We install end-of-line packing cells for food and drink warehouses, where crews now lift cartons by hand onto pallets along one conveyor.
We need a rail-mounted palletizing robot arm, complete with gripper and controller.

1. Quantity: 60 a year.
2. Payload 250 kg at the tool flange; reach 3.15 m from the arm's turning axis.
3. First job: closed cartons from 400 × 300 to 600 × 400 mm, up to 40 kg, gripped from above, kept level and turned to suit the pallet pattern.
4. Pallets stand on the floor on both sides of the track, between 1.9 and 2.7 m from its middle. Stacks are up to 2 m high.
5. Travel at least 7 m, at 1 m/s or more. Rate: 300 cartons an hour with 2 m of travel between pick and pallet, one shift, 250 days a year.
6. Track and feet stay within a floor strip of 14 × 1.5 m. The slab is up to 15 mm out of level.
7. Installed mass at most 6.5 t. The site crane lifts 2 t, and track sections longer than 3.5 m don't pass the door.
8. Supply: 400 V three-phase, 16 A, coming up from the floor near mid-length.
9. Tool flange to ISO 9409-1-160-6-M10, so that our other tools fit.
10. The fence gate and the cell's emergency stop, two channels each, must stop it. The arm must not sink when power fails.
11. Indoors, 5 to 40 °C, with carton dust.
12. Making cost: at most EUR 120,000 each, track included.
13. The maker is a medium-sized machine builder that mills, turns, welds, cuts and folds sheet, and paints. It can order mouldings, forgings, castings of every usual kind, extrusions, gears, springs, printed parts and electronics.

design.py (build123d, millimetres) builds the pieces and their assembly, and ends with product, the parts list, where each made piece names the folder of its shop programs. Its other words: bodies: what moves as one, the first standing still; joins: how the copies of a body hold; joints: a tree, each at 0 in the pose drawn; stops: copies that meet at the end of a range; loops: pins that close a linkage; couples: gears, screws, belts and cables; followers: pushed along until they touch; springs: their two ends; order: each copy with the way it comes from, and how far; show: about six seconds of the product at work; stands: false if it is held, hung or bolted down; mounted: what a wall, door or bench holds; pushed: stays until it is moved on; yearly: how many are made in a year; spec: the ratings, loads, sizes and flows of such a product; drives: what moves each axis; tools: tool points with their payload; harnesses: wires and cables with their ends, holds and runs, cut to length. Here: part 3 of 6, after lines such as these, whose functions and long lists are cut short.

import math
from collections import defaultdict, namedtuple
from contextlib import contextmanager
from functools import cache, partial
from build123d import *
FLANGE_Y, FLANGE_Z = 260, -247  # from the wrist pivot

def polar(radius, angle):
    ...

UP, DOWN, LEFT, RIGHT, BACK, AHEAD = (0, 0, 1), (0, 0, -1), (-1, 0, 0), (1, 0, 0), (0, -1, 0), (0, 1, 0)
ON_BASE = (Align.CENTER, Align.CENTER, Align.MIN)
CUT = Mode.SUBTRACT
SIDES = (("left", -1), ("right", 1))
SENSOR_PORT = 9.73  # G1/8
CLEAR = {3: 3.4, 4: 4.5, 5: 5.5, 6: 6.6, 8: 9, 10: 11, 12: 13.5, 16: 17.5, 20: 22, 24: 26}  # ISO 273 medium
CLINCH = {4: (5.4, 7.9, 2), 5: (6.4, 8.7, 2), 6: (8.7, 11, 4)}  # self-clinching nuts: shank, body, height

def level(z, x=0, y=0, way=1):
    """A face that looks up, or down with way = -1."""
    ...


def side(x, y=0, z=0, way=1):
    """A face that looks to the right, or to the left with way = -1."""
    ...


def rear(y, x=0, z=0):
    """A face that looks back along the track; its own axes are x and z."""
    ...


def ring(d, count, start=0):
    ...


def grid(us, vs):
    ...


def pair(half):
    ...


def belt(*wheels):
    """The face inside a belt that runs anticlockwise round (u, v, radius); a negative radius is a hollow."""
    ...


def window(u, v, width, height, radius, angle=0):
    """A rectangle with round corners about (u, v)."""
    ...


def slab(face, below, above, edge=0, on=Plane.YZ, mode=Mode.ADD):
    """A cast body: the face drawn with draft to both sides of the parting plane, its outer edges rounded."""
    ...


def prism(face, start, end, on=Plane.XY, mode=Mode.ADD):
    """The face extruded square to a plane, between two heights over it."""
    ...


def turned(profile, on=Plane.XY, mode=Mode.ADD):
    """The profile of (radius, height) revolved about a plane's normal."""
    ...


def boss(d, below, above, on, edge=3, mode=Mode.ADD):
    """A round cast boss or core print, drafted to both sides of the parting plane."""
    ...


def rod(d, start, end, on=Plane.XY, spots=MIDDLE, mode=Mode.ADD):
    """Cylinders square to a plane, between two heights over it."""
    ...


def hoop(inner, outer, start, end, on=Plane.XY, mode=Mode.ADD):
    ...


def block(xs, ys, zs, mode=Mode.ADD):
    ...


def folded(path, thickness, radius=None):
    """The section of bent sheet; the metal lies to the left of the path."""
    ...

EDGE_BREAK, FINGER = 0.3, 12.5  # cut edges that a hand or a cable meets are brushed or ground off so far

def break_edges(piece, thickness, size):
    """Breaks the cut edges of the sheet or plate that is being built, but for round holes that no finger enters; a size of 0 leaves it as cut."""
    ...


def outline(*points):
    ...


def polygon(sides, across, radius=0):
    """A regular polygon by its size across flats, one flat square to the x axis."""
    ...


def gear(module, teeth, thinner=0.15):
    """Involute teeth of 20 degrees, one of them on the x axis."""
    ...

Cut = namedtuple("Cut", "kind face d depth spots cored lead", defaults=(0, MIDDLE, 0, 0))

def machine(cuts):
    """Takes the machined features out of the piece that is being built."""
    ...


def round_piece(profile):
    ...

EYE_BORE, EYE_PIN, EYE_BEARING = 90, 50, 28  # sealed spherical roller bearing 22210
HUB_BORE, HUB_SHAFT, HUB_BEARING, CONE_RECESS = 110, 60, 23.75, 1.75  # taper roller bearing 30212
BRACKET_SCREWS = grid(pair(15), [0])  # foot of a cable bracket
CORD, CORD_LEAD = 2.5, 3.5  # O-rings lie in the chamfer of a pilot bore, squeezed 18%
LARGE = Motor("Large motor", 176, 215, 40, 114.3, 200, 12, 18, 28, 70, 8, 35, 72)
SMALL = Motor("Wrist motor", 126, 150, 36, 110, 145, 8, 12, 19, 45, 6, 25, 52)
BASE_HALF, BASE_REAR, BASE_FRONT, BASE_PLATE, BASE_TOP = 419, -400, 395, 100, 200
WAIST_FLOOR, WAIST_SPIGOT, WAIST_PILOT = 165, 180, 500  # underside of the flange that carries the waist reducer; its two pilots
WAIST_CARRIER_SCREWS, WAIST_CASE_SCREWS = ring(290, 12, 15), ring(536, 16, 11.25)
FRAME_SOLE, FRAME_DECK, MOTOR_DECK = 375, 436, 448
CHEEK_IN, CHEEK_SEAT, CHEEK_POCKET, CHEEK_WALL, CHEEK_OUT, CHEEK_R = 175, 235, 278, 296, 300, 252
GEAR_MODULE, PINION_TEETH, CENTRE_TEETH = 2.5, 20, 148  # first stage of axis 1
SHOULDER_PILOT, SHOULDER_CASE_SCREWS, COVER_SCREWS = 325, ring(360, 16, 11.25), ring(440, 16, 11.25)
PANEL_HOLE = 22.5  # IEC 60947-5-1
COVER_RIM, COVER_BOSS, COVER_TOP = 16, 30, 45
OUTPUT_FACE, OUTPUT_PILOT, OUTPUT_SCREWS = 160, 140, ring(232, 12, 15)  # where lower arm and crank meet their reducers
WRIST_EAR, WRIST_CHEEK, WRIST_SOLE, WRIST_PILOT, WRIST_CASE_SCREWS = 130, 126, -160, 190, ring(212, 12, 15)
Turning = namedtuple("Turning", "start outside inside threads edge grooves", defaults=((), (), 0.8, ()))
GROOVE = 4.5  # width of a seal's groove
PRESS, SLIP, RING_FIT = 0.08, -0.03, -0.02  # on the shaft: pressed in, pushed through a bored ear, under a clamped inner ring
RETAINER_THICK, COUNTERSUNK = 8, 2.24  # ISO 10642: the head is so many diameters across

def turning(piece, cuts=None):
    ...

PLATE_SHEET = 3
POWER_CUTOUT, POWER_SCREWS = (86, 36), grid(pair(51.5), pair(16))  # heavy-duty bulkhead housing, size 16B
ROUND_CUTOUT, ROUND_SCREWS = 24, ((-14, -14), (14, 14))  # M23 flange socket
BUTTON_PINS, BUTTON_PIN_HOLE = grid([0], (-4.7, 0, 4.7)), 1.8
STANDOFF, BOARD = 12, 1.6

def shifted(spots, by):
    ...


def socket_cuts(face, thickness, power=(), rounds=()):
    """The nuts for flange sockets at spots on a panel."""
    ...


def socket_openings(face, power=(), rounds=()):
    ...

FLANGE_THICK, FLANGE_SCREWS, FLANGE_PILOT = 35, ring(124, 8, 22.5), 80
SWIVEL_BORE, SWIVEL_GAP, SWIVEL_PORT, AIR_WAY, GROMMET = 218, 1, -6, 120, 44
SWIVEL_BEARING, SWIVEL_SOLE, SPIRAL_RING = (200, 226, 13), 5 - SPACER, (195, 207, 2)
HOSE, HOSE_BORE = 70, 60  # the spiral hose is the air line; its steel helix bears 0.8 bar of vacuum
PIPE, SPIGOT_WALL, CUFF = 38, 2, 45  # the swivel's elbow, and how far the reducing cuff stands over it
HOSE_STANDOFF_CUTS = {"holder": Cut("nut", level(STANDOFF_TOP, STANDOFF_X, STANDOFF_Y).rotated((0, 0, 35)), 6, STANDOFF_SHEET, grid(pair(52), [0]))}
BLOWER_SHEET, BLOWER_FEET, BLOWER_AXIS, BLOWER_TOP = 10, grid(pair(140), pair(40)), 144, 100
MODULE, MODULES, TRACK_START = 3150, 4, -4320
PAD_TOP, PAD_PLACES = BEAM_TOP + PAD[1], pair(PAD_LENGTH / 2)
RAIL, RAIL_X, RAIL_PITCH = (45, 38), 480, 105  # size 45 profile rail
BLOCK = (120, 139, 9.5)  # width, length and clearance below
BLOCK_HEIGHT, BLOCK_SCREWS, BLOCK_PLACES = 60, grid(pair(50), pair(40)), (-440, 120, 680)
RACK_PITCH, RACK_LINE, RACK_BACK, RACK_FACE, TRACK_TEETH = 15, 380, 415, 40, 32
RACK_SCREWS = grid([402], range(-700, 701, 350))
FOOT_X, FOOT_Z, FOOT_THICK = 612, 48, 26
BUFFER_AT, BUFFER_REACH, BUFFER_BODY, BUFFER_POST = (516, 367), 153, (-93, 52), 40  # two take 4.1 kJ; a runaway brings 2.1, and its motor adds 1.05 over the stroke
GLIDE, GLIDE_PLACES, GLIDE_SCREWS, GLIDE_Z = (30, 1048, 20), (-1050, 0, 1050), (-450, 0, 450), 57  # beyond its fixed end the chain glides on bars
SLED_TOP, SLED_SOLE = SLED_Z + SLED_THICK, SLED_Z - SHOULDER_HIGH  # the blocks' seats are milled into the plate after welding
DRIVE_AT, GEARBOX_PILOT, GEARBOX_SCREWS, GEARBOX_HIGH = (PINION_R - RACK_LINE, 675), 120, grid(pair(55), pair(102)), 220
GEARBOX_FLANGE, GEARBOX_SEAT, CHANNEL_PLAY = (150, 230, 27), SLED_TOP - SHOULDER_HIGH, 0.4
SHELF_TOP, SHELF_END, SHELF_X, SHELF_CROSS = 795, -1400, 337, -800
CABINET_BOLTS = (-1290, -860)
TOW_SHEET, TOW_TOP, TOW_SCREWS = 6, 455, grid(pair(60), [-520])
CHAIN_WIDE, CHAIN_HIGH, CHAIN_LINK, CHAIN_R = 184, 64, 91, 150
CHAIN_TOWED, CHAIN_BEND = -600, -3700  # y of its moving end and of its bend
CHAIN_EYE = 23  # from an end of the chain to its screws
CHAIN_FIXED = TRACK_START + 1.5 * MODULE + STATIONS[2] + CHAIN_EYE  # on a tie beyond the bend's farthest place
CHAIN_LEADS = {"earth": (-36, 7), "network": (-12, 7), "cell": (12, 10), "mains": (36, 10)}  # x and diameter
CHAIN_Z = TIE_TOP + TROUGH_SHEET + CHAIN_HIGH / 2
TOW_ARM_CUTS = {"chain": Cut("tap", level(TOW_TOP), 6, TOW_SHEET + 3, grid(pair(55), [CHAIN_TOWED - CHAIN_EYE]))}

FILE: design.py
def make_tow_arm(edge=EDGE_BREAK):
    with BuildPart() as arm:
        prism(folded([(-690, TOW_TOP - TOW_SHEET), (-580, TOW_TOP - TOW_SHEET), (-580, SLED_TOP), (-495, SLED_TOP)], TOW_SHEET, 14), *pair(CHAIN_WIDE / 2), Plane.YZ)
        rod(CLEAR[8], 0, TOW_SHEET, level(SLED_TOP), TOW_SCREWS, CUT)
        machine(TOW_ARM_CUTS)
        break_edges(arm, TOW_SHEET, edge)
    return arm.part


# ---------------------------------------------------------------- controller cabinet and auxiliary box
SHEET, THICK_SHEET, HOLDER_SHEET, PLINTH_SHEET, LIP = 2, 3, 4, 5, 25
CABINET_HALF, CABINET_FRONT, CABINET_BACK, CABINET_SKIRT, CABINET_FLOOR, CABINET_TOP = 362, -1395, -752, 860, 1060, 1710
DOOR_FACE, DOOR_LEFT, MOUNT_Y = CABINET_FRONT - LIP, -219, -900
STRIP_X, ISOLATOR_Z, STOP_Z, START_Z, MODE_Z, STRIP_SPARE = -287, 1640, 1559, 1506, 1460, (-304, 1348)
PENDANT_SOCKET, SERVICE_SOCKET, HANDLE_AT, HANDLE_SCREWS = (-262, 1289), (-312, 1285), (-163, 1353), grid([0], pair(90))
DOOR_DEEP, HINGE_INSET, DOOR_OPEN, CABINET_HINGES = 22, 8, 103, (1170, 1600)  # concealed hinges
SEAL_SQUEEZE = 1.1  # the latch presses the door's seal in by a quarter
PANEL_SLOPE, PANEL_WIDE, PANEL_BACK = 42, 234, -1140  # the panel folds back and up to the floor, and so shuts in the sockets' contacts
PANEL_TOP = (CABINET_FRONT + 8, CABINET_FLOOR - 25)
PANEL_FALL = polar(1, -PANEL_SLOPE)
PANEL = Plane((0, *(p + PANEL_WIDE / 2 * f for p, f in zip(PANEL_TOP, PANEL_FALL))), RIGHT, (0, PANEL_FALL[1], -PANEL_FALL[0]))
PANEL_SOCKETS = {"arm power": (-255, 30), "arm signal": (-165, 50), "track power": (185, 50), "track signal": (245, 50), "mains": (305, 50),
                 "cell": (165, -30), "track limits": (220, -30), "network": (275, -30)}
SPARES, SPARE_CUTOUT, BLANK, BLANK_SCREWS = grid(range(-80, 121, 50), [5]), (30, 130), (42, 176), grid([0], pair(78))
PANEL_POWER, *PANEL_ROUNDS = PANEL_SOCKETS.values()
BOX_X, BOX_Y, BOX_Z = (-699, -CABINET_HALF), (-1385, -950), (1240, 1745)
BOX_SCREWS, BOX_HINGES = grid((-1300, -1030), (-1310, -1670)), (1330, 1655)
VENT_AT, VENT, VENT_SCREWS = (-586, 1615), (166, 156), grid(pair(72), pair(67))
BOX_GLAND, SIDE_GLAND = level(BOX_Z[0], -520, -1170, -1), side(-CABINET_HALF, -1205, 916, -1)
GLAND_THREAD, GLAND_LENGTH, BOX_CONDUIT = (40, 12), 30, 38
RAIL_SHEET, LIFTING_RAIL, LIFTING_SCREWS = 4, (40, 460, 48), grid([CABINET_HALF - 30], (-190, 0, 190))
LIFTING_Y = -1150
HOLDER_AT, HOLDER_SCREWS, PENDANT_LEAN = (-12, -1150), grid(pair(45), [28]), 52
Unit = namedtuple("Unit", "wide high deep places")
DRIVE_UNIT, COMPUTER = Unit(400, 230, 190, [(130, 1545)]), Unit(130, 230, 250, [(-150, 1545)])
SUPPLY, FUSES = Unit(70, 124, 125, [(-175, 1300)]), Unit(80, 100, 110, [(-93, 1300)])
CONTACTOR, SAFETY_UNIT = Unit(80, 90, 95, [(170, 1300), (260, 1300)]), Unit(135, 100, 115, [(20, 1300)])
TERMINAL, TERMINAL_NETS = (8, 64, 46), "S1 S1 S2 S2 S3 S3 PE PE PE".split()  # push-in blocks with two clamps each; those of one net are bridged
TERMINAL_AT, TERMINAL_SCREWS = (160, 1140), grid(pair(55), [0])
TERMINAL_CLAMPS = grid([TERMINAL[0] * (k - len(TERMINAL_NETS) // 2) for k in range(len(TERMINAL_NETS))], pair(16))
STARTER = Unit(150, 220, 140, [(-1170, -1500)])
FANS, FAN_SCREWS = grid(pair(150), [1520]), ((-52.5, -52.5), (52.5, 52.5))


def unit_screws(unit):
    return sum((shifted(grid([0], pair(unit.high / 2 + 9)), at) for at in unit.places), ())


BACK_SCREWS = grid(pair(CABINET_HALF - 14), (920, 1290, 1660))
BACK_FACE = Plane((0, CABINET_BACK, 0), LEFT, AHEAD)
LEFT_FACE, BOX_FLOOR_FACE = side(-CABINET_HALF, way=-1), side(BOX_X[1] - SHEET, way=-1)
LEFT_WALL_CUTS = {"box": Cut("nut", LEFT_FACE, 5, SHEET, BOX_SCREWS + unit_screws(STARTER)),
                  "back": Cut("nut", BACK_FACE, 5, SHEET, BACK_SCREWS[3:])}
RIGHT_WALL_CUTS = {"clip": Cut("nut", side(CABINET_HALF, -1350, 1540), 5, SHEET), "back": Cut("nut", BACK_FACE, 5, SHEET, BACK_SCREWS[:3])}
ROOF_CUTS = {"holder": Cut("nut", level(CABINET_TOP, *HOLDER_AT), 5, SHEET, HOLDER_SCREWS),
             "rails": Cut("nut", level(CABINET_TOP, 0, LIFTING_Y), 6, SHEET, tuple((way * x, y) for _, way in SIDES for x, y in LIFTING_SCREWS))}
STRIP_CUTS = socket_cuts(rear(DOOR_FACE), SHEET, rounds=[PENDANT_SOCKET, SERVICE_SOCKET])
PANEL_CUTS = socket_cuts(PANEL, SHEET, [PANEL_POWER], PANEL_ROUNDS) | {"blanks": Cut("nut", PANEL, 4, SHEET, sum((shifted(BLANK_SCREWS, at) for at in SPARES), ()))}
MOUNT_CUTS = {"units": Cut("nut", rear(MOUNT_Y), 5, THICK_SHEET, sum(map(unit_screws, (DRIVE_UNIT, COMPUTER, SUPPLY, FUSES, CONTACTOR, SAFETY_UNIT)), shifted(TERMINAL_SCREWS, TERMINAL_AT)))}
FLOOR_CUTS = {f"bracket {k + 1}": Cut("nut", level(CABINET_FLOOR + THICK_SHEET, x, -1210), 6, THICK_SHEET, BRACKET_SCREWS) for k, x in enumerate((-180, 0, 180))}
FLOOR_WINDOW = (0, -1290, 670, 100, 20)  # the way to the sockets
PLINTH_CUTS = {"bolts": Cut("drill", level(0, way=-1), CLEAR[10], 2 * PLINTH_SHEET, grid([SHELF_X], pair((CABINET_BOLTS[1] - CABINET_BOLTS[0]) / 2)))}
# A hinge has its pin along z and its door toward -x; a latch looks out of its door along z, and its cam points to -x.
CABINET_PIVOT = Pos(CABINET_HALF - HINGE_INSET, DOOR_FACE + HINGE_INSET, 0)
BOX_PIVOT = Pos(BOX_X[0] - LIP + HINGE_INSET, BOX_Y[0] + HINGE_INSET, 0) * Rot(0, 0, -90)
CABINET_LOCK, BOX_LOCK = rear(DOOR_FACE, *HANDLE_AT), Plane((BOX_X[0] - LIP, BOX_Y[1] - 50, 1500), BACK, LEFT)


def channel(us, web, tips, thickness=SHEET):
    """The section of a panel with both edges folded: its web lies at v = web, its flanges end at v = tips."""
    path = [(us[0], tips), (us[0], web), (us[1], web), (us[1], tips)]
    return folded(path if tips > web else path[::-1], thickness)


def cabinet_wall(way):
    prism(channel((CABINET_FRONT, CABINET_BACK), -way * CABINET_HALF, -way * (CABINET_HALF - LIP)), CABINET_SKIRT, CABINET_TOP - SHEET, Plane((0, 0, 0), AHEAD, UP))


def make_left_wall(edge=EDGE_BREAK):
    with BuildPart() as wall:
        cabinet_wall(-1)
        rod(GLAND_THREAD[0] + 0.5, -SHEET, 0, SIDE_GLAND, mode=CUT)
        machine(LEFT_WALL_CUTS)
        break_edges(wall, SHEET, edge)
    return wall.part


def make_right_wall(edge=EDGE_BREAK):
    with BuildPart() as wall:
        cabinet_wall(1)
        machine(RIGHT_WALL_CUTS)
        break_edges(wall, SHEET, edge)
    return wall.part


def make_cabinet_roof(edge=EDGE_BREAK):
    with BuildPart() as roof:
        block(pair(CABINET_HALF), (DOOR_FACE, CABINET_BACK), (CABINET_TOP - SHEET, CABINET_TOP))
        block((DOOR_LEFT - 3, CABINET_HALF), (DOOR_FACE, CABINET_FRONT), (0, CABINET_TOP), CUT)
        machine(ROOF_CUTS)
        break_edges(roof, SHEET, edge)
    return roof.part


def make_cabinet_floor(edge=EDGE_BREAK):
    with BuildPart() as floor:
        prism(folded([(CABINET_FRONT + 6, CABINET_FLOOR), (CABINET_BACK - 6, CABINET_FLOOR), (CABINET_BACK - 6, CABINET_FLOOR + LIP)], THICK_SHEET), *pair(CABINET_HALF - SHEET), Plane.YZ)
        zs, sill = (CABINET_FLOOR, CABINET_FLOOR + THICK_SHEET), CABINET_HALF - LIP - 1
        block(pair(sill), (CABINET_FRONT, CABINET_FRONT + 6), zs)  # sill for the door's seal
        block((-sill, DOOR_LEFT - 6), (CABINET_FRONT - 1, CABINET_FRONT), zs)
        block((7 - CABINET_HALF, DOOR_LEFT - 6), (DOOR_FACE + 3, CABINET_FRONT - 1), zs)  # shuts the foot of the operator's strip
        block((DOOR_LEFT - 6, DOOR_LEFT - 2), (CABINET_FRONT, CABINET_FRONT + 3), zs, CUT)
        prism(window(*FLOOR_WINDOW), CABINET_FLOOR, CABINET_FLOOR + THICK_SHEET, mode=CUT)
        machine(FLOOR_CUTS)
        break_edges(floor, THICK_SHEET, edge)
    return floor.part


def make_mounting_plate(edge=EDGE_BREAK):
    with BuildPart() as plate:
        prism(channel(pair(CABINET_HALF - SHEET), MOUNT_Y, MOUNT_Y + 30, THICK_SHEET), CABINET_FLOOR + 20, CABINET_TOP - 15)
        prism(window(*DRIVE_UNIT.places[0], DRIVE_UNIT.wide - 50, DRIVE_UNIT.high - 30, 10), -THICK_SHEET, 0, rear(MOUNT_Y), CUT)  # the fans cool the drives' back
        machine(MOUNT_CUTS)
        break_edges(plate, THICK_SHEET, edge)
    return plate.part


def make_cabinet_back(edge=EDGE_BREAK):
    with BuildPart() as back:
        block(pair(CABINET_HALF - 3), (CABINET_BACK, CABINET_BACK + SHEET), (CABINET_SKIRT + 45, CABINET_TOP - SHEET))
        prism(window(0, 900, 620, 130, 20), 0, SHEET, BACK_FACE, CUT)  # the cables leave here
        rod(CLEAR[5], 0, SHEET, BACK_FACE, BACK_SCREWS, CUT)
        for x, z in FANS:
            rod(CLEAR[4], 0, SHEET, BACK_FACE, shifted(FAN_SCREWS, (x, z)), CUT)
            for v in (*range(-42, 43, 12), *range(-392, -307, 12)):
                prism(window(x, z + v, 88, 7, 3), 0, SHEET, BACK_FACE, CUT)
        break_edges(back, SHEET, edge)
    return back.part


def make_plinth(edge=EDGE_BREAK):
    """An angle under each wall, bolted to the shelf."""
    half = (CABINET_BOLTS[1] - CABINET_BOLTS[0]) / 2
    with BuildPart() as plinth:
        prism(folded([(SHELF_X - 32, 0), (CABINET_HALF - SHEET, 0), (CABINET_HALF - SHEET, CABINET_SKIRT + 14 - SHELF_TOP)], PLINTH_SHEET, 10), *pair(half + 98), rear(0))
        machine(PLINTH_CUTS)
        break_edges(plinth, PLINTH_SHEET, edge)
    return plinth.part


def make_socket_panel(edge=EDGE_BREAK):
    end = tuple(p + PANEL_WIDE * f for p, f in zip(PANEL_TOP, PANEL_FALL))
    with BuildPart() as panel:
        prism(folded([(PANEL_TOP[0], CABINET_FLOOR), PANEL_TOP, end, (PANEL_BACK, end[1]), (PANEL_BACK, CABINET_FLOOR)], SHEET), *pair(CABINET_HALF - SHEET), Plane.YZ)
        socket_openings(PANEL, [PANEL_POWER], PANEL_ROUNDS)
        for at in SPARES:
            prism(window(*at, *SPARE_CUTOUT, 3), -SHEET, 0, PANEL, CUT)
        machine(PANEL_CUTS)
        break_edges(panel, SHEET, edge)
    return panel.part


def make_blanking_plate(edge=EDGE_BREAK):
    with BuildPart() as plate:
        prism(window(0, 0, *BLANK, 3), 0, SHEET)
        rod(CLEAR[4], 0, SHEET, spots=BLANK_SCREWS, mode=CUT)
        break_edges(plate, SHEET, edge)
    return plate.part


def make_lifting_rail(edge=EDGE_BREAK):
    wide, long, high = LIFTING_RAIL
    heel = CABINET_HALF - 2
    with BuildPart() as rail:
        prism(folded([(heel - wide, 0), (heel, 0), (heel, high)], RAIL_SHEET, 5), *pair(long / 2), rear(0))
        prism(window(0, 0, long, 2 * high, 20), 0, heel, Plane.YZ, Mode.INTERSECT)
        rod(18, 0, heel, Plane.YZ, grid(pair(long / 2 - 35), [30]), CUT)
        rod(CLEAR[6], 0, RAIL_SHEET, spots=LIFTING_SCREWS, mode=CUT)
        break_edges(rail, RAIL_SHEET, edge)
    return rail.part


def make_operator_strip(edge=EDGE_BREAK):
    face, left, right = rear(DOOR_FACE), SHEET + 2 - CABINET_HALF, DOOR_LEFT - 3
    with BuildPart() as strip:
        prism(folded([(left, CABINET_FRONT), (left, DOOR_FACE), (right, DOOR_FACE), (right, CABINET_FRONT + SHEET)], SHEET), CABINET_FLOOR, CABINET_TOP - SHEET)
        rod(PANEL_HOLE, -SHEET, 0, face, (*grid([STRIP_X], (ISOLATOR_Z, STOP_Z, START_Z, MODE_Z)), STRIP_SPARE), CUT)
        socket_openings(face, rounds=[PENDANT_SOCKET, SERVICE_SOCKET])
        machine(STRIP_CUTS)
        break_edges(strip, SHEET, edge)
    return strip.part


def pan(face, wide, high):
    """A door folded on four sides, about the origin of its outer face."""
    corner = 2 * SHEET + 1
    for x_dir, across, along in ((face.x_dir, wide, high), (face.y_dir, high, wide)):
        prism(channel(pair(across / 2), 0, -DOOR_DEEP), *pair(along / 2 - corner), Plane(face.origin, x_dir, x_dir.cross(face.z_dir)))


def make_cabinet_door(edge=EDGE_BREAK):
    with BuildPart() as door:
        pan(rear(DOOR_FACE, (DOOR_LEFT + CABINET_HALF) / 2, (CABINET_FLOOR + CABINET_TOP) / 2), CABINET_HALF - DOOR_LEFT, CABINET_TOP - CABINET_FLOOR)
        rod(CLEAR[5], -SHEET, 0, CABINET_LOCK, HANDLE_SCREWS, CUT)
        rod(PANEL_HOLE, -SHEET, 0, CABINET_LOCK, mode=CUT)
        break_edges(door, SHEET, edge)
    return door.part


def make_box_shell(edge=EDGE_BREAK):
    (mouth, floor), (near, far) = BOX_X, BOX_Y
    with BuildPart() as shell:
        prism(folded([(mouth, near), (floor, near), (floor, far), (mouth, far), (mouth, far - LIP)], SHEET), BOX_Z[0] + SHEET, BOX_Z[1] - SHEET)
        rod(CLEAR[5], -SHEET, 0, BOX_FLOOR_FACE, LEFT_WALL_CUTS["box"].spots, CUT)
        prism(window(*VENT_AT, 124, 118, 4), -SHEET, 0, rear(near), CUT)
        rod(CLEAR[4], -SHEET, 0, rear(near, *VENT_AT), VENT_SCREWS, CUT)
        break_edges(shell, SHEET, edge)
    return shell.part


def make_box_top(edge=EDGE_BREAK):
    with BuildPart() as top:
        block(BOX_X, BOX_Y, (BOX_Z[1] - SHEET, BOX_Z[1]))
        break_edges(top, SHEET, edge)
    return top.part


def make_box_bottom(edge=EDGE_BREAK):
    with BuildPart() as bottom:
        block(BOX_X, BOX_Y, (BOX_Z[0], BOX_Z[0] + SHEET))
        rod(GLAND_THREAD[0] + 0.5, -SHEET, 0, BOX_GLAND, mode=CUT)
        break_edges(bottom, SHEET, edge)
    return bottom.part


def make_box_door(edge=EDGE_BREAK):
    with BuildPart() as door:
        pan(side(BOX_X[0] - LIP, sum(BOX_Y) / 2, sum(BOX_Z) / 2, -1), BOX_Y[1] - BOX_Y[0], BOX_Z[1] - BOX_Z[0])
        rod(PANEL_HOLE, -SHEET, 0, BOX_LOCK, mode=CUT)
        break_edges(door, SHEET, edge)
    return door.part


HOLDER_LIP, HOLDER_FLOOR = 72, 50
PENDANT_SEAT = Plane(Vector(0, HOLDER_FLOOR, HOLDER_SHEET) + Vector(0, *polar(95, PENDANT_LEAN)), RIGHT, (0, *polar(1, PENDANT_LEAN + 90)))


def make_pendant_holder(edge=EDGE_BREAK):
    top = Vector(HOLDER_FLOOR, HOLDER_SHEET) + Vector(polar(160, PENDANT_LEAN))
    with BuildPart() as holder:
        prism(folded([(top.X, top.Y), (HOLDER_FLOOR, HOLDER_SHEET), (0, HOLDER_SHEET), (0, HOLDER_LIP)], HOLDER_SHEET, 8), *pair(64), Plane.YZ)
        rod(CLEAR[5], 0, HOLDER_SHEET, spots=HOLDER_SCREWS, mode=CUT)
        rod(13, -HOLDER_SHEET, 0, PENDANT_SEAT, grid(pair(35), [0]), CUT)  # for the pendant's two hanging pegs
        break_edges(holder, HOLDER_SHEET, edge)
    return holder.part


# ---------------------------------------------------------------- standard parts
CAP_HEAD = {4: (7, 3), 5: (8.5, 4), 6: (10, 5), 8: (13, 6), 10: (16, 8), 12: (18, 10), 16: (24, 14), 24: (36, 19)}  # ISO 4762: head, key
BUTTON_HEAD = {3: (5.7, 2), 4: (7.6, 2.5), 5: (9.5, 3), 6: (10.5, 4), 10: (17.5, 6)}  # ISO 7380
LOCK_NUT = {45: (65, 10), 55: (75, 11)}  # DIN 981
NUT = {6: (10, 5.2), 8: (13, 6.8), 10: (17, 8), 12: (18, 10.8), 18: (24, 4), 24: (36, 12)}  # across flats, height
WASHER = {8: 1.6, 10: 2, 16: 8, 24: 4}  # thickness
SEAL, END_COVER, LOCK_WASHER = 10, 12, 0.7  # widths
STUD_FOOT, RING_LUG = 3, 0.8  # the foot of an earth stud, and the lug on it
LIP_PRESS = 1.3  # how far its shaft spreads the lip of a seal
DOWEL_FIT = 0.02  # m6


def make_cap_screw(d, length):
    head, key = CAP_HEAD[d]
    with BuildPart() as screw:
        turned([(0, -length), (d / 2 - 0.6, -length), (d / 2, 0.6 - length), (d / 2, 0), (head / 2, 0), (head / 2, 0.9 * d), (head / 2 - 0.09 * d, d), (0, d)])
        prism(polygon(6, key), 0.45 * d, d, mode=CUT)
    return screw.part


def make_button_screw(d, length):
    (head, key), high = BUTTON_HEAD[d], 0.55 * d
    with BuildPart() as screw:
        turned([(0, -length), (d / 2 - 0.5, -length), (d / 2, 0.5 - length), (d / 2, 0), (head / 2, 0), (head / 2, 0.15 * high),
                (0.45 * head, 0.4 * high), (0.24 * head, high), (0, high)])
        prism(polygon(6, key), 0.4 * high, high, mode=CUT)
    return screw.part


def make_flat_screw(d, length):
    head, key = COUNTERSUNK * d, {5: 3, 12: 8}[d]
    with BuildPart() as screw:
        turned([(0, -length), (d / 2 - 0.5, -length), (d / 2, 0.5 - length), (d / 2, (d - head) / 2), (head / 2, 0), (0, 0)])
        prism(polygon(6, key), -0.36 * d, 0, mode=CUT)
    return screw.part


def make_set_screw(d, length):
    with BuildPart() as screw:
        turned([(0, -length), (d / 2 - 0.6, -length), (d / 2, 0.6 - length), (d / 2, 0), (0, 0)])
        prism(polygon(6, d / 2), -0.6 * d, 0, mode=CUT)
    return screw.part


def make_hexagon_screw(d, length):
    with BuildPart() as screw:
        turned([(0, -length), (d / 2 - 0.6, -length), (d / 2, 0.6 - length), (d / 2, 0), (0, 0)])
        prism(polygon(6, NUT[d][0]), 0, 0.625 * d)
    return screw.part


def make_nut(d, insert=0):
    across, high = NUT[d]
    with BuildPart() as nut:
        prism(Rot(0, 0, 90) * polygon(6, across), 0, high)
        rod(across - 1, 0, high + insert)
        rod(d, 0, high + insert, mode=CUT)
    return nut.part


def make_clinch_nut(d):
    shank, body, high = CLINCH[d]
    return round_piece([(d / 2, -0.9), (shank / 2, -0.9), (shank / 2, 0), (body / 2, 0), (body / 2, high), (d / 2, high)])


def make_earth_stud():
    return round_piece([(0, 0), (7, 0), (7, STUD_FOOT), (3, STUD_FOOT), (3, STUD_FOOT + 12), (0, STUD_FOOT + 12)])


def make_lock_nut(d):
    outer, high = LOCK_NUT[d]
    with BuildPart() as nut:
        turned([(d / 2, 0), (outer / 2 - 4, 0), (outer / 2, 2), (outer / 2, high), (d / 2, high)])
        with PolarLocations(outer / 2, 4):
            Box(6, 6, high, align=ON_BASE, mode=CUT)
    return nut.part


def make_dowel(d, length):
    return round_piece([(0, 0), (0.4 * d, 0), (d / 2, d / 10), (d / 2, length - d / 10), (0.4 * d, length), (0, length)])


def make_diamond_pin(d, length, seat, head_fit):
    """It only clocks a piece: beyond its seat it is relieved along x, toward the round pin or the pilot."""
    flank = ((0.1, -0.55), (0.6, -0.55), (0.6, 0.55), (0.1, 0.55), (0.4, 0))
    with BuildPart() as pin:
        add(make_dowel(d + DOWEL_FIT, length))
        hoop(d + head_fit, 2 * d, seat, length, mode=CUT)
        for way in (-1, 1):
            prism(outline(*[(way * u * d, v * d) for u, v in flank]), seat, length, mode=CUT)
    return pin.part


def make_o_ring(bore, cord=CORD):
    with BuildPart() as o_ring:
        Torus((bore + cord) / 2, cord / 2)
    return o_ring.part


def make_eye_inner_ring():
    """With its two rows of rollers."""
    half = [(EYE_PIN / 2, 14), (31, 14), (31, 11), (36, 11), (38, 4)]
    return round_piece([(r, -z) for r, z in half] + half[::-1])


def make_eye_outer_ring():
    half = [(EYE_BORE / 2, 14), (35.2, 14), (38.05, 4)]
    return round_piece([(r, -z) for r, z in half] + half[::-1])


def make_hub_inner_ring():
    """With its rollers."""
    return round_piece([(HUB_SHAFT / 2, CONE_RECESS), (46.41, CONE_RECESS), (50.95, 19), (40, 21.5), (40, HUB_BEARING), (HUB_SHAFT / 2, HUB_BEARING)])


def make_hub_outer_ring():
    return round_piece([(46, 0), (HUB_BORE / 2, 0), (HUB_BORE / 2, 19), (51, 19)])


def lip_seal(shaft, bore, start=0):
    r, outer = shaft / 2, bore / 2
    return round_piece([(u, start + z) for u, z in ((r + 1, 0), (outer, 0), (outer, SEAL), (outer - 2, SEAL), (outer - 2, 2.5),
                                                    (r + 3.5, 2.5), (r + 3.5, 8.5), (r + 1, 8.5), (r - LIP_PRESS, 7), (r - LIP_PRESS, 6), (r + 1, 3))])


def make_rotary_seal(groove):
    """It sits in a groove, and its lip runs in the bore round it."""
    r, half = groove[0] / 2, GROOVE / 2 - 0.4
    return round_piece([(r, -half), (r + 3.4, -half), (r + 5, -0.4), (r + 5, 0.4), (r + 3.4, half), (r, half)])


def make_swivel_race(outer):
    """A ring of the crossed roller bearing; the inner one has the rollers."""
    bore, outside, wide = SWIVEL_BEARING
    pitch, way = (bore + outside) / 4, 1 if outer else -1
    half = [((outside if outer else bore) / 2, 0), (pitch + 1.5 * way, 0), (pitch + 1.5 * way, 2), (pitch + 0.02 * way, 3.5)]
    return round_piece([*half, (pitch + 3 + 0.02 * way, wide / 2), *[(r, wide - z) for r, z in half[::-1]]])


def make_end_cover():
    r = HUB_BORE / 2
    return round_piece([(0, 0), (r, 0), (r, -END_COVER), (r - 2.5, -END_COVER), (r - 2.5, -2.5), (0, -2.5)])


def make_oil_plug():
    with BuildPart() as plug:
        turned([(0, -14), (9, -14), (10, -13), (10, 0), (12.5, 0), (12.5, 4), (0, 4)])
        prism(polygon(6, 10), -3.5, 4, mode=CUT)
    return plug.part


def make_small_plug():
    with BuildPart() as plug:
        turned([(0, -8), (4.5, -8), (5, -7.5), (5, 0), (7, 0), (7, 3), (0, 3)])
        prism(polygon(6, 5), -2, 3, mode=CUT)
    return plug.part


def make_drain_coupling():
    with BuildPart() as coupling:
        turned([(0, -14), (9, -14), (10, -13), (10, 0), (10, 10), (12, 10), (12, 27), (10, 30), (0, 30)])
        prism(polygon(6, 27), 0, 8)
    return coupling.part


def make_hole_plug():
    r = PANEL_HOLE / 2
    return round_piece([(0, 0), (r - 1.5, 0), (r - 1.5, -8), (r - 0.7, -8), (r + 0.2, -6), (r + 0.2, 0), (14, 0), (13, 2), (0, 2.5)])


def make_taper_plug():
    with BuildPart() as plug:
        turned([(0, -12), (9, -12), (10, -11), (10, 0), (0, 0)])
        prism(polygon(6, 10), -6, 0, mode=CUT)
    return plug.part


def make_jack_plug():
    with BuildPart() as plug:
        turned([(0, -10), (7, -10), (8, -9), (8, 0), (11, 0), (10.5, 3), (0, 3)])
        prism(polygon(6, 6), -2, 3, mode=CUT)
    return plug.part


def make_damper(size):
    with BuildPart() as damper:
        slab(window(0, 0, *size[:2], 5), 0, size[2], 3, Plane.XY)
        rod(10, -14, 0)
    return damper.part


def make_buffer():
    (back, front), button = BUFFER_BODY, BUFFER_REACH - 14
    return round_piece([(0, back), (22.5, back), (22.5, front), (7, front), (7, button), (17.5, button), (17.5, BUFFER_REACH), (0, BUFFER_REACH)])


CLIP_OFFSET, CLIP_BAND, CONDUIT, WRIST_BUNDLE = 20, 1.5, 23, 14

def make_clip(bore, screw):
    """A P-clip: the cable runs along x beside the screw."""
    eye = side(0, CLIP_OFFSET, bore / 2 + CLIP_BAND)
    with BuildPart() as clip:
        block(pair(7), (-7, CLIP_OFFSET), (0, 2 * CLIP_BAND))
        rod(bore + 2 * CLIP_BAND, -7, 7, eye)
        rod(bore, -7, 7, eye, mode=CUT)
        rod(CLEAR[screw], 0, 2 * CLIP_BAND, mode=CUT)
    return clip.part


# ---------------------------------------------------------------- servo motors
# z = 0 is the mounting face and the shaft points to -z
MOTOR_SPIGOT, MOTOR_SHOULDER, MOTOR_BEARING, KEY_PROUD, WHEEL_FIT = 6, -18, 17, 3, -0.04
SOCKET_HALF, SOCKET_NOSE, SOCKET_BARREL = 19, 20, 20


def motor_socket(motor, way):
    """The mouth of the power socket (way = -1) or of the resolver socket (way = 1)."""
    return rear(-motor.side / 2 - SOCKET_NOSE - SOCKET_BARREL, way * SOCKET_HALF, motor.length + motor.cover / 2)


def make_motor_case(motor):
    with BuildPart() as case:
        prism(window(0, 0, motor.side, motor.side, motor.side / 11), 0, motor.flange)
        prism(polygon(8, motor.side, 8), motor.flange, motor.length)
        rod(motor.pilot - 0.04, -MOTOR_SPIGOT, 0)
        rod(motor.side - 16, MOTOR_BEARING, motor.length - MOTOR_BEARING, mode=CUT)
        rod(motor.bearing, 0, motor.length, mode=CUT)
        rod(motor.journal + 0.2, -MOTOR_SPIGOT, 0, mode=CUT)
        rod(CLEAR[motor.screw], 0, motor.flange, spots=ring(motor.circle, 4, 45), mode=CUT)
    return case.part


def make_motor_cover(motor):
    top = motor.length + motor.cover
    with BuildPart() as cover:
        slab(polygon(8, motor.side + 6, 10), 0, motor.cover, 4, level(motor.length))
        prism(window(0, -motor.side / 2, 72, 2 * SOCKET_NOSE, 4), motor.length + 1, top - 1)
        prism(polygon(8, motor.side - 26, 6), motor.length, top - 5, mode=CUT)
        for u, v in ring(motor.side, 8, 22.5):  # its screws, each in a notch
            prism(belt((u, v, 6), (1.1 * u, 1.1 * v, 7)), top - 8, top, mode=CUT)
            rod(CAP_HEAD[5][0], top - 8, top - 3, spots=[(u, v)])
            prism(Pos(u, v) * polygon(6, CAP_HEAD[5][1]), top - 6, top, mode=CUT)
        for way, d in ((-1, 23), (1, 17)):
            rod(d, -SOCKET_BARREL, 0, motor_socket(motor, way))
    return cover.part


def make_motor_stator(motor):
    r, outer, start, end = 0.28 * motor.side, motor.side / 2 - 8, MOTOR_BEARING + 3, 0.68 * motor.length
    half = [(r, 18), (r + 4, 18), (r + 4, 4), (r + 8, 0), (outer - 10, 0), (outer - 6, 4), (outer - 6, 18), (outer, 18)]
    return round_piece([(u, start + z) for u, z in half] + [(u, end - z) for u, z in half[::-1]])


def make_motor_brake(motor):
    end, disc = motor.length - MOTOR_BEARING, 0.76 * motor.length
    with BuildPart() as brake:
        hoop(motor.bearing + 2, motor.side - 26, disc - 6, end)
        rod(motor.side - 40, disc - 0.2, disc + 6.2, mode=CUT)
    return brake.part


def make_motor_resolver(motor):
    return round_piece([(r, motor.length + z) for r, z in ((16, 0), (motor.bearing / 2 + 6, 0), (motor.bearing / 2 + 6, 4), (26, 4), (26, 22), (16, 22))])


def make_motor_rotor(motor):
    disc = 0.76 * motor.length
    with BuildPart() as rotor:
        rod(motor.shaft, -motor.reach, MOTOR_SHOULDER)
        block((0, motor.shaft / 2 + KEY_PROUD), pair(motor.key / 2), (3 - motor.reach, MOTOR_SHOULDER - 3))  # DIN 6885 key
        rod(motor.journal - 0.06, MOTOR_SHOULDER, motor.length)
        rod(motor.journal + 8, MOTOR_BEARING + 0.05, motor.length - MOTOR_BEARING - 0.05)
        rod(0.56 * motor.side - 2, MOTOR_BEARING + 21, 0.68 * motor.length - 18)  # magnets
        rod(motor.side - 44, disc, disc + 6)  # brake disc
        turned([(r, motor.length + z) for r, z in ((0, 0), (8, 0), (8, 4), (15.5, 4), (15.5, 20), (0, 20))])  # resolver rotor
    return rotor.part


def keyed_bore(motor, start, end):
    rod(motor.shaft + WHEEL_FIT, start, end, mode=CUT)
    block((0, motor.shaft / 2 + KEY_PROUD + 0.3), pair(motor.key / 2), (start, end), CUT)


PINION_FACE = 26
WAIST_PINION = Turning(-LARGE.reach, ((GEAR_MODULE * (PINION_TEETH + 2), PINION_FACE - LARGE.reach), (42, MOTOR_SHOULDER)), ((LARGE.shaft + WHEEL_FIT, MOTOR_SHOULDER),), edge=0.5)


def make_waist_pinion():
    with BuildPart() as pinion:
        add(turning(WAIST_PINION))
        prism(gear(GEAR_MODULE, PINION_TEETH), -LARGE.reach, MOTOR_SHOULDER, mode=Mode.INTERSECT)
        block((0, LARGE.shaft / 2 + KEY_PROUD + 0.3), pair(LARGE.key / 2), (-LARGE.reach, MOTOR_SHOULDER), CUT)
    return pinion.part


# ---------------------------------------------------------------- cycloidal reducers
Reducer = namedtuple("Reducer", "name ratio length carrier hollow spigot bore body case flange flange_z case_screw case_spots screw spots")
WAIST_GEAR = Reducer("Waist reducer", 26, FRAME_SOLE - BASE_TOP, 400, 130, WAIST_SPIGOT, 470, 570, (68, 175), 570, (135, 175),
                     12, WAIST_CASE_SCREWS, 16, WAIST_CARRIER_SCREWS)
ARM_GEAR = Reducer("Arm reducer", 211, 125, 266, 46, OUTPUT_PILOT, 302, SHOULDER_PILOT - 0.06, (4, 121), 388, (CHEEK_SEAT - OUTPUT_FACE, 100),
                   12, SHOULDER_CASE_SCREWS, 16, OUTPUT_SCREWS)
WRIST_OUTPUT = FLANGE_Z + FLANGE_THICK
WRIST_GEAR = Reducer("Wrist reducer", 101, 84, 146, 34, FLANGE_PILOT, 170, WRIST_PILOT - 0.06, (3, 84), 230, (32, WRIST_SOLE - WRIST_OUTPUT),
                     8, WRIST_CASE_SCREWS, 10, FLANGE_SCREWS)
SPIGOT, CARRIER_THREAD, WRIST_MOTOR_SEAT = 6, 2, 122  # threads are two diameters deep
ARM_MOTOR_SEAT = CHEEK_OUT + COVER_TOP - OUTPUT_FACE
Stack = namedtuple("Stack", "layer bearings discs")
# The two upright reducers have a sump over their output seal. The waist's drains through its fixed carrier, the wrist's through its case
SUMP, PLUG_THREAD = 10, 17
WAIST_DRAIN, WAIST_RISER = side(2 - WAIST_GEAR.carrier / 2, 0, 22, -1), level(0, -170)
WRIST_DRAIN = Plane((0, WRIST_GEAR.body / 2 - 0.5, WRIST_GEAR.case[0] + SEAL + 6), LEFT, AHEAD)
WRIST_FILL = level(WRIST_MOTOR_SEAT, -73)


def stack(unit):
    """Behind the seal the case holds four layers: a main bearing, two cycloid discs, a main bearing."""
    start = unit.case[0] + SEAL + 2 + SUMP * (unit is not ARM_GEAR)
    layer = (unit.case[1] - start) / 4
    return Stack(layer, (start, start + 3 * layer), (start + layer + 0.5, start + 2 * layer + 0.5))


def pillars(unit, start):
    return ring((unit.carrier + unit.hollow) / 2 - 16, 3, start), (unit.carrier - unit.hollow) / 5


def make_reducer_case(unit):
    layer, (first, second), _ = stack(unit)
    with BuildPart() as case:
        hoop(unit.bore, unit.body, *unit.case)
        hoop(unit.bore, unit.flange, *unit.flange_z)
        hoop(unit.bore - 16, unit.bore, first + layer, second)  # the ring of pins
        rod(CLEAR[unit.case_screw], *unit.flange_z, spots=unit.case_spots, mode=CUT)
        if unit is WAIST_GEAR:
            hoop(484, WAIST_PILOT - 0.2, unit.length, unit.length + SPIGOT)
            for u, v in unit.case_spots:  # flutes for the screws
                prism(belt((u, v, 14), (1.1 * u, 1.1 * v, 20)), unit.case[0], unit.flange_z[0], mode=CUT)
            for k in range(-1, 3):  # holes for accessories
                rod(8, -12, 0, Plane(Rot(0, 0, 22.5 * k) * side(unit.body / 2, 0, 110).location), mode=CUT)
        if unit is WRIST_GEAR:  # its motor flange
            turned([(unit.bore / 2, unit.length), (unit.body / 2, unit.length), (unit.body / 2, 94), (82, 94), (82, WRIST_MOTOR_SEAT),
                    (SMALL.pilot / 2 + CORD_LEAD, WRIST_MOTOR_SEAT), (SMALL.pilot / 2, WRIST_MOTOR_SEAT - CORD_LEAD), (SMALL.pilot / 2, 87), (unit.bore / 2, 87)])
            rod(SMALL.screw, WRIST_MOTOR_SEAT - 18, WRIST_MOTOR_SEAT, spots=ring(SMALL.circle, 4, 45), mode=CUT)
            rod(10, -12, 0, WRIST_FILL, mode=CUT)
            rod(9, unit.length - WRIST_MOTOR_SEAT, 0, WRIST_FILL, mode=CUT)
            rod(10, -12, 0, WRIST_DRAIN, mode=CUT)
            rod(16, 0, 1, WRIST_DRAIN, mode=CUT)
    return case.part


def make_reducer_carrier(unit):
    layer, (first, second), _ = stack(unit)
    with BuildPart() as carrier:
        rod(unit.carrier, 0, first + layer)
        rod(unit.carrier, second, unit.length)
        rod(unit.spigot - 0.15, -SPIGOT, 0)
        for start in (0, 60):  # three pillars and three crankshafts
            spots, d = pillars(unit, start)
            rod(d, first + layer, second, spots=spots)
        for z in (first, second):  # inner races
            hoop(unit.carrier - 2, unit.carrier + 10, z + layer / 3, z + 2 * layer / 3)
        rod(unit.hollow, -SPIGOT if unit is WAIST_GEAR else 12, unit.length, mode=CUT)
        if unit is WAIST_GEAR:  # race of the centre gear's bearing
            rod(unit.hollow + 10.1, unit.length - 16.05, unit.length - 7.95, mode=CUT)
            turned([(0, (unit.hollow - unit.carrier) / 2), (6, (unit.hollow - unit.carrier) / 2), (6, -PLUG_THREAD), (10, -PLUG_THREAD), (10, 0), (15, 0), (15, 3), (0, 3)], WAIST_DRAIN, CUT)
            rod(10, WAIST_DRAIN.origin.Z, first + layer, WAIST_RISER, mode=CUT)  # up to the discs
            rod(8, -WAIST_RISER.origin.X, unit.carrier / 2, side(0, 0, first - 6, -1), mode=CUT)  # across to the sump
        if unit is ARM_GEAR:
            rod(CLEAR[unit.screw], 0, unit.length, spots=unit.spots, mode=CUT)
        else:
            rod(unit.screw, 0, CARRIER_THREAD * unit.screw, spots=unit.spots, mode=CUT)
    return carrier.part


def make_reducer_disc(unit):
    thick = stack(unit).layer - 1
    with BuildPart() as disc:
        hoop(unit.hollow + 6, unit.bore - 17, 0, thick)
        for start, play in ((0, 6), (60, 0)):
            spots, d = pillars(unit, start)
            rod(d + play, 0, thick, spots=spots, mode=CUT)
        if unit is ARM_GEAR:
            rod(unit.screw + 8, 0, thick, spots=unit.spots, mode=CUT)
    return disc.part


def make_reducer_bearing(unit):
    wide = stack(unit).layer
    with BuildPart() as bearing:
        hoop(unit.carrier + 0.1, unit.bore, 0, wide)
        rod(unit.carrier + 10.1, wide / 3 - 0.05, 2 * wide / 3 + 0.05, mode=CUT)
    return bearing.part


def make_reducer_seal(unit):
    return lip_seal(unit.carrier, unit.bore, unit.case[0])


def make_input_gear(unit, motor, seat):
    with BuildPart() as shaft:
        rod(unit.hollow - 1, unit.length - 22, seat + MOTOR_SHOULDER)
        keyed_bore(motor, seat - motor.reach - 2, seat + MOTOR_SHOULDER)
    return shaft.part


def make_centre_gear():
    top = WAIST_GEAR.length
    with BuildPart() as wheel:
        prism(gear(GEAR_MODULE, CENTRE_TEETH), top + 5, top + 27)
        rod(WAIST_GEAR.hollow + 30, top + 0.05, top + 5)
        rod(WAIST_GEAR.hollow - 0.1, top - 22, top + 5)
        rod(WAIST_GEAR.hollow + 10, top - 16, top - 8)  # its row of balls
        rod(114, top - 22, top + 27, mode=CUT)
    return wheel.part


# ---------------------------------------------------------------- guides, rack drive, feet and energy chain
RAIL_HEAD, RACK_HEAD = 21, 29  # heights under the screw heads
GEARBOX_SHAFT, PINION_Z = 40, PAD_TOP + 2 - GEARBOX_SEAT
SPLINE_MODULE, SPLINE_TEETH, SPLINE_TOOTH = 2, 18, 4.18  # DIN 5480 W 40 x 2 x 18 on the gearbox's shaft and N 40 x 2 x 18 in the pinion
ANCHOR_PLATE = (80, 280, 15)


def rail_section(play=0):
    x, top = RAIL[0] / 2 + play, RAIL[1] + play
    right = [(x, 0), (x, 12 + play), (x - 5, 17 + play), (x - 5, 24 - play), (x, 29 - play), (x, top - 3), (x - 3, top)]
    return outline(*right, *[(-u, z) for u, z in right[::-1]])


def make_rail(length):
    """Its far end lies at y = 0."""
    spots = [(0, -y - RAIL_PITCH / 2) for y in range(0, length, RAIL_PITCH)]
    with BuildPart() as rail:
        prism(rail_section(), 0, length, rear(0))
        rod(14, 0, RAIL_HEAD, spots=spots, mode=CUT)
        rod(20, RAIL_HEAD, RAIL[1], spots=spots, mode=CUT)
    return rail.part


def make_glide_bar():
    wide, half, top = GLIDE[0], GLIDE[1] / 2, GLIDE[2] / 2
    with BuildPart() as bar:
        prism(outline((-half, -top), (half, -top), (half, top - 2), (half - 12, top), (12 - half, top), (-half, top - 2)), -wide, 0, Plane.YZ)
        rod(6, -12, 0, Plane.YZ, grid(GLIDE_SCREWS, [0]), CUT)
    return bar.part


SENSOR_GAP, SENSOR_THREAD, SENSOR_LENGTH = 4, 90, 100


def make_track_sensor():
    return round_piece([(0, 0), (8, 0), (8, 8), (9, 8), (9, SENSOR_THREAD), (6, SENSOR_THREAD), (6, SENSOR_LENGTH), (0, SENSOR_LENGTH)])


def make_guide_block():
    with BuildPart() as runner:
        block(pair(43), pair(BLOCK[1] / 2), (BLOCK[2], BLOCK_HEIGHT - 2))
        block(pair(BLOCK[0] / 2), pair(52), (BLOCK_HEIGHT - 22, BLOCK_HEIGHT))
        prism(rail_section(0.04), -80, 80, rear(0), CUT)
        rod(12, BLOCK_HEIGHT - 22, BLOCK_HEIGHT, spots=BLOCK_SCREWS, mode=CUT)
    return runner.part


def make_rack():
    module, lean = RACK_PITCH / math.pi, math.tan(math.radians(20))
    flank = [(RACK_LINE + depth * module, RACK_PITCH / 4 - depth * module * lean) for depth in (1.25, -1)]
    tooth = flank + [(x, RACK_PITCH - y) for x, y in flank[::-1]]
    start, end = pair(MODULE // 2)
    spots = [spot for y in PAD_PLACES for spot in shifted(RACK_SCREWS, (0, y))]
    with BuildPart() as rack:
        prism(outline((RACK_BACK, start), (flank[0][0], start), *[(x, at + y) for at in range(start, end, RACK_PITCH) for x, y in tooth],
                      (flank[0][0], end), (RACK_BACK, end)), PAD_TOP, PAD_TOP + RACK_FACE)
        rod(CLEAR[10], 0, RACK_HEAD, level(PAD_TOP), spots, CUT)
        rod(17, RACK_HEAD, RACK_FACE, level(PAD_TOP), spots, CUT)
    return rack.part


def spline(tip, tooth):
    """The section of a splined shaft or bore with flanks of 30 degrees; tooth is the thickness on the pitch circle."""
    pitch, lean = SPLINE_MODULE * SPLINE_TEETH / 2, math.tan(math.radians(30))
    flank = [(x, tooth / 2 - (x - pitch) * lean) for x in (tip / 2 - SPLINE_MODULE, tip / 2)]
    corners = [(x, -y) for x, y in flank] + flank[::-1]
    return outline(*[Vector(corner).rotate(Axis.Z, 360 * k / SPLINE_TEETH) for k in range(SPLINE_TEETH) for corner in corners])


def make_track_pinion():
    with BuildPart() as pinion:
        prism(gear(RACK_PITCH / math.pi, TRACK_TEETH), PINION_Z, PINION_Z + RACK_FACE)
        rod(70, PINION_Z + RACK_FACE, -30)
        prism(spline(GEARBOX_SHAFT, SPLINE_TOOTH), PINION_Z, -30, mode=CUT)
    return pinion.part


def make_gearbox_case():
    top, (wide, long, thick) = GEARBOX_HIGH, GEARBOX_FLANGE
    with BuildPart() as case:
        prism(window(0, 0, wide, long + SLIP, 12), 0, thick)
        turned([(0, -20), (GEARBOX_PILOT / 2 - 0.03, -20), (GEARBOX_PILOT / 2 - 0.03, 0), (70, 22), (70, 110), (74, 110), (74, top - 70), (0, top - 70)])
        prism(window(0, 0, LARGE.side, LARGE.side, 16), top - 70, top)
        turned([(0, -20), (27.55, -20), (27.55, 40), (56, 40), (56, 125), (23, 125), (23, top - 16), (LARGE.pilot / 2, top - 16), (LARGE.pilot / 2, top), (0, top)], mode=CUT)
        rod(CLEAR[12], 0, thick, spots=GEARBOX_SCREWS, mode=CUT)
        rod(LARGE.screw, top - 24, top, spots=ring(LARGE.circle, 4, 45), mode=CUT)
    return case.part


def make_gearbox_output():
    """The planet carrier with its splined shaft."""
    with BuildPart() as output:
        turned([(0, -30), (27.5, -30), (27.5, 40.05), (55, 40.05), (55, 124.95), (12, 124.95), (12, 70), (0, 70)])
        prism(spline(GEARBOX_SHAFT - 0.2 * SPLINE_MODULE, SPLINE_TOOTH + RING_FIT), PINION_Z + 2, -30)
        rod(16, PINION_Z + 2, PINION_Z + 36, mode=CUT)
    return output.part


def make_gearbox_input():
    with BuildPart() as sun:
        rod(23, 72, 128)
        rod(45.9, 128, GEARBOX_HIGH + MOTOR_SHOULDER)
        keyed_bore(LARGE, GEARBOX_HIGH - LARGE.reach - 2, GEARBOX_HIGH + MOTOR_SHOULDER)
    return sun.part


def make_levelling_foot():
    thick, anchors = ANCHOR_PLATE[2], grid([0], pair(108))
    with BuildPart() as foot:
        prism(window(0, 0, *ANCHOR_PLATE[:2], 6), 0, thick)
        rod(24, thick, FOOT_Z + FOOT_THICK + 22)
        prism(polygon(6, 36), thick + 4, thick + 24)
        rod(37, thick, thick + 3, spots=anchors)
        rod(20, thick, thick + 32, spots=anchors)
        for at in anchors:
            prism(Pos(*at) * polygon(6, 30), thick + 3, thick + 21)
    return foot.part


def chain_path():
    """The middle line of the energy chain, (y, z), from its towed end round the bend to its fixed end."""
    glide = CHAIN_Z + CHAIN_HIGH + 1
    marks = [(CHAIN_TOWED, TOW_TOP + CHAIN_HIGH / 2), (CHAIN_TOWED - CHAIN_LINK, TOW_TOP + CHAIN_HIGH / 2), (-2500, glide), (-3150, glide), (CHAIN_BEND, CHAIN_Z + 2 * CHAIN_R)]
    sags = [Edge.make_spline([Vector(a), Vector(b)], [Vector(-1, 0)] * 2) for a, b in zip(marks, marks[1:])]
    bend = Edge.make_three_point_arc(marks[-1], (CHAIN_BEND - CHAIN_R, CHAIN_Z + CHAIN_R), (CHAIN_BEND, CHAIN_Z))
    return Wire([*sags, bend, Edge.make_line((CHAIN_BEND, CHAIN_Z), (CHAIN_FIXED, CHAIN_Z))])


CHAIN_CHEEK, CHAIN_BAR, CHAIN_SCREWS = 17, 6, grid(pair(55), [-CHAIN_EYE])


def make_chain(moving):
    """The run that lies in the trough, or the bend and the upper run."""
    path, half = chain_path(), CHAIN_WIDE / 2
    links = round(path.length / CHAIN_LINK)
    pins = [(path @ (k / links), Vector(0, 0, 1).cross(path % (k / links))) for k in range(links + 1)]
    edge = lambda way: [at + across * (way * CHAIN_HIGH / 2) for at, across in pins][::way]
    split = CHAIN_Z + CHAIN_HIGH / 2 + 0.3
    end = level(TOW_TOP, 0, CHAIN_TOWED) if moving else level(CHAIN_Z - CHAIN_HIGH / 2, 0, CHAIN_FIXED)
    bars = [Plane.YZ * Pos(middle) * Rot(0, 0, math.degrees(math.atan2(across.Y, across.X))) for at, across in pins[1:-1] for way in (-1, 1)
            if ((middle := at + across * (way * (CHAIN_HIGH - CHAIN_BAR - 8) / 2)).Y > split) == moving]
    with BuildPart() as chain:
        for x in (-half, half - CHAIN_CHEEK):
            prism(outline(*edge(1), *edge(-1)), x, x + CHAIN_CHEEK, Plane.YZ)
        for x, d in CHAIN_LEADS.values():
            sweep(rear(CHAIN_TOWED, x, TOW_TOP + CHAIN_HIGH / 2) * Face(Wire.make_circle(d / 2)), side(x) * path)
        block(pair(half), (2 * CHAIN_BEND, CHAIN_FIXED), (split + 0.3, 600) if moving else (0, split), Mode.INTERSECT)
        with Locations(*bars):
            Box(CHAIN_BAR, 26, CHAIN_WIDE - 2 * CHAIN_CHEEK)
        with Locations(end * Pos(0, -40)):
            Box(CHAIN_WIDE - 2 * CHAIN_CHEEK, 70, CHAIN_BAR, align=ON_BASE)  # end bracket
        for x, d in CHAIN_LEADS.values():  # strain relief
            top = (CHAIN_HIGH - d + 1) / 2
            prism(outline((-30, 0), (-20, 0), (-20, top - 5), (15, top - 5), (15, top), (-30, top)), x - 5, x + 5, Plane(end.location * Plane.YZ.location))
        rod(CLEAR[6], 0, CHAIN_BAR, end, CHAIN_SCREWS, CUT)
    return chain.part


# ---------------------------------------------------------------- blower, valve and hose fittings
HOLDER_FOOT, HOLDER_AXIS, BLOWER_BOX = 8, 45, -190
VALVE_HIGH, VALVE_BODY, VALVE_COIL, PIPE_THREAD = 120, 76, 95, (42, 18)  # G1 1/4 and its length
VALVE_SEAT = Plane((0, BLOWER_TOP - VALVE_HIGH, BLOWER_AXIS), RIGHT, AHEAD)
BLOWER_GLAND = side(149, BLOWER_BOX, BLOWER_AXIS)  # the mouth of the gland on its terminal box
SWITCH_LENGTH, SWITCH_THREAD = 50, 8  # it sits in the swivel's ring, and so reads the gripper's own vacuum


def make_blower():
    """z stands off its feet; it sucks through the port on its axis, at +y, and blows out at its rim."""
    with BuildPart() as blower:
        turned([(0, -295), (70, -295), (84, -280), (84, -240), (76, -240), (76, -120), (112, -110), (125, -90), (125, -40), (112, -20),
                (70, -16), (60, -4), (36, 0), (PIPE_THREAD[0] / 2, 0), (PIPE_THREAD[0] / 2, -50), (110, -50), (110, -80), (0, -80)], VALVE_SEAT)
        rod(28, 100, 130, Plane(VALVE_SEAT.location * side(0, 0, -65, -1).location), mode=CUT)
        for angle in range(0, 180, 15):  # cooling ribs
            prism(window(0, 0, 170, 4, 1, angle), -236, -126, VALVE_SEAT)
        block(pair(154), pair(56), (0, BLOWER_SHEET))
        block(pair(45), (-125, -30), (0, 30))
        block((70, 125), (BLOWER_BOX - 45, BLOWER_BOX + 45), (BLOWER_AXIS - 45, BLOWER_AXIS + 45))  # terminal box
        prism(polygon(6, 22), -24, -18, BLOWER_GLAND)
        boss(20, 0, 18, BLOWER_GLAND.offset(-18), 4)
        rod(CLEAR[8], 0, BLOWER_SHEET, spots=BLOWER_FEET, mode=CUT)
    return blower.part


def make_vacuum_valve():
    """It joins the hose to the blower, or to the open air through its filter, which drops the carton."""
    across = side(0, 0, VALVE_BODY / 2)
    with BuildPart() as valve:
        prism(window(0, 0, VALVE_BODY, VALVE_BODY, 8), 0, VALVE_BODY)
        rod(PIPE_THREAD[0], -PIPE_THREAD[1], 0)
        rod(HOSE_BORE, 0, VALVE_HIGH)
        rod(52, 0, VALVE_COIL, across)
        rod(60, -90, 0, across)  # filter
        rod(32, -PIPE_THREAD[1], VALVE_HIGH, mode=CUT)
        prism(window(0, 0, HOSE_BORE - 4, 3, 1), VALVE_HIGH - 10, VALVE_HIGH)  # guard bar in the inlet
    return valve.part


def make_vacuum_switch():
    with BuildPart() as switch:
        prism(polygon(6, 19), 0, 8)
        rod(28, 8, SWITCH_LENGTH - 10)
        rod(12, 8, SWITCH_LENGTH)
        rod(SENSOR_PORT, -SWITCH_THREAD, 0)
    return switch.part


def make_spigot_grommet():
    r = PIPE / 2 - 0.4
    return round_piece([(r, -10), (GROMMET / 2, -10), (GROMMET / 2, 0), (27, 0), (27, 4), (r, 4)])


def make_hose_cuff():
    """A reducing cuff under its worm-drive clip, with the end of the hose that is screwed into it."""
    with BuildPart() as cuff:
        turned([(0, -40), (24, -40), (24, -4), (HOSE / 2 + 4, 10), (HOSE / 2 + 4, CUFF), (0, CUFF)])
        rod(50, -28, -16)
        rod(11, -13, 13, rear(0, 28, -22))
        turned([(0, -40), (PIPE / 2, -40), (PIPE / 2, 2), (HOSE_BORE / 2, 12), (HOSE_BORE / 2, CUFF), (0, CUFF)], mode=CUT)
    return cuff.part


def make_valve_cuff():
    """The end of the hose on the valve's spigot, under a worm-drive clip."""
    with BuildPart() as cuff:
        rod(HOSE + 2, -40, 0)
        rod(HOSE + 4, -28, -16)
        rod(11, -13, 13, rear(0, HOSE / 2 + 5, -22))
        rod(HOSE_BORE, -40, 0, mode=CUT)
    return cuff.part


def make_hose_holder():
    with BuildPart() as holder:
        block(pair(62), pair(12), (0, HOLDER_FOOT))
        block(pair(24), pair(12), (0, HOLDER_AXIS))
        rod(HOSE + 16, -12, 12, rear(0, 0, HOLDER_AXIS))
        rod(HOSE, -12, 12, rear(0, 0, HOLDER_AXIS), mode=CUT)
        rod(CLEAR[6], 0, HOLDER_FOOT, spots=HOSE_STANDOFF_CUTS["holder"].spots, mode=CUT)
    return holder.part


# ---------------------------------------------------------------- sockets, controls and the controller's units
# z = 0 is the face of the panel that carries them.
SOCKET_FLANGE, POWER_MOUTH, ROUND_MOUTH, SOCKET_TAIL = 4, 29, 24, -14
BARREL, BARREL_LENGTH, BLOCK_DEEP, ISOLATOR_DEEP, EAR_THICK, FAN = 22, 18, 48, 70, 3, (120, 38)


def make_power_socket():
    with BuildPart() as socket:
        prism(window(0, 0, 113, 43, 4), 0, SOCKET_FLANGE)
        prism(window(0, 0, 93, 42, 5), 0, POWER_MOUTH)
        prism(window(0, 0, POWER_CUTOUT[0] - 2, POWER_CUTOUT[1] - 2, 2), SOCKET_TAIL, 0)
        rod(CLEAR[4], 0, SOCKET_FLANGE, spots=POWER_SCREWS, mode=CUT)
    return socket.part


def make_round_socket():
    with BuildPart() as socket:
        prism(window(0, 0, 37, 37, 4), 0, SOCKET_FLANGE)
        rod(ROUND_CUTOUT - 1, SOCKET_TAIL, ROUND_MOUTH)
        rod(CLEAR[4], 0, SOCKET_FLANGE, spots=ROUND_SCREWS, mode=CUT)
    return socket.part


def make_socket_cap():
    r = (ROUND_CUTOUT - 1) / 2
    return round_piece([(0, ROUND_MOUTH), (r, ROUND_MOUTH), (r, 10), (r + 3, 10), (r + 3, ROUND_MOUTH + 2), (r + 2, ROUND_MOUTH + 3), (0, ROUND_MOUTH + 3)])


BUTTON_NECK = (10, 6)


def make_release_button():
    with BuildPart() as button:
        prism(window(0, 0, 13, 13, 1), -STANDOFF, -PLATE_SHEET)
        rod(BUTTON_NECK[0], -PLATE_SHEET, BUTTON_NECK[1])
        rod(5, 0, 12)
        rod(BUTTON_PIN_HOLE - 0.1, -STANDOFF - BOARD - 2, -STANDOFF, spots=BUTTON_PINS)
    return button.part


def make_button_boot():
    with BuildPart() as boot:
        prism(polygon(6, 15), 0, 4)
        turned([(0, 4), (7, 4), (6.5, 9), (4.5, 13.5), (0, 14)])
        turned([(0, 0), (BUTTON_NECK[0] / 2, 0), (BUTTON_NECK[0] / 2, 8.5), (3, 12), (0, 12)], mode=CUT)
    return boot.part


def make_isolator_knob():
    with BuildPart() as knob:
        prism(window(0, 0, 64, 64, 5), 0, 6)
        rod(BARREL, -BARREL_LENGTH, 0)
        boss(52, 0, 14, Plane.XY, 2)
        slab(window(0, 0, 50, 13, 5), 0, 34, 2, Plane.XY)
    return knob.part


def make_stop_button():
    return round_piece([(0, -BARREL_LENGTH), (BARREL / 2, -BARREL_LENGTH), (BARREL / 2, 2), (15, 2), (15, 12), (11, 12), (11, 20), (20, 22), (20, 29), (16, 33), (0, 35)])
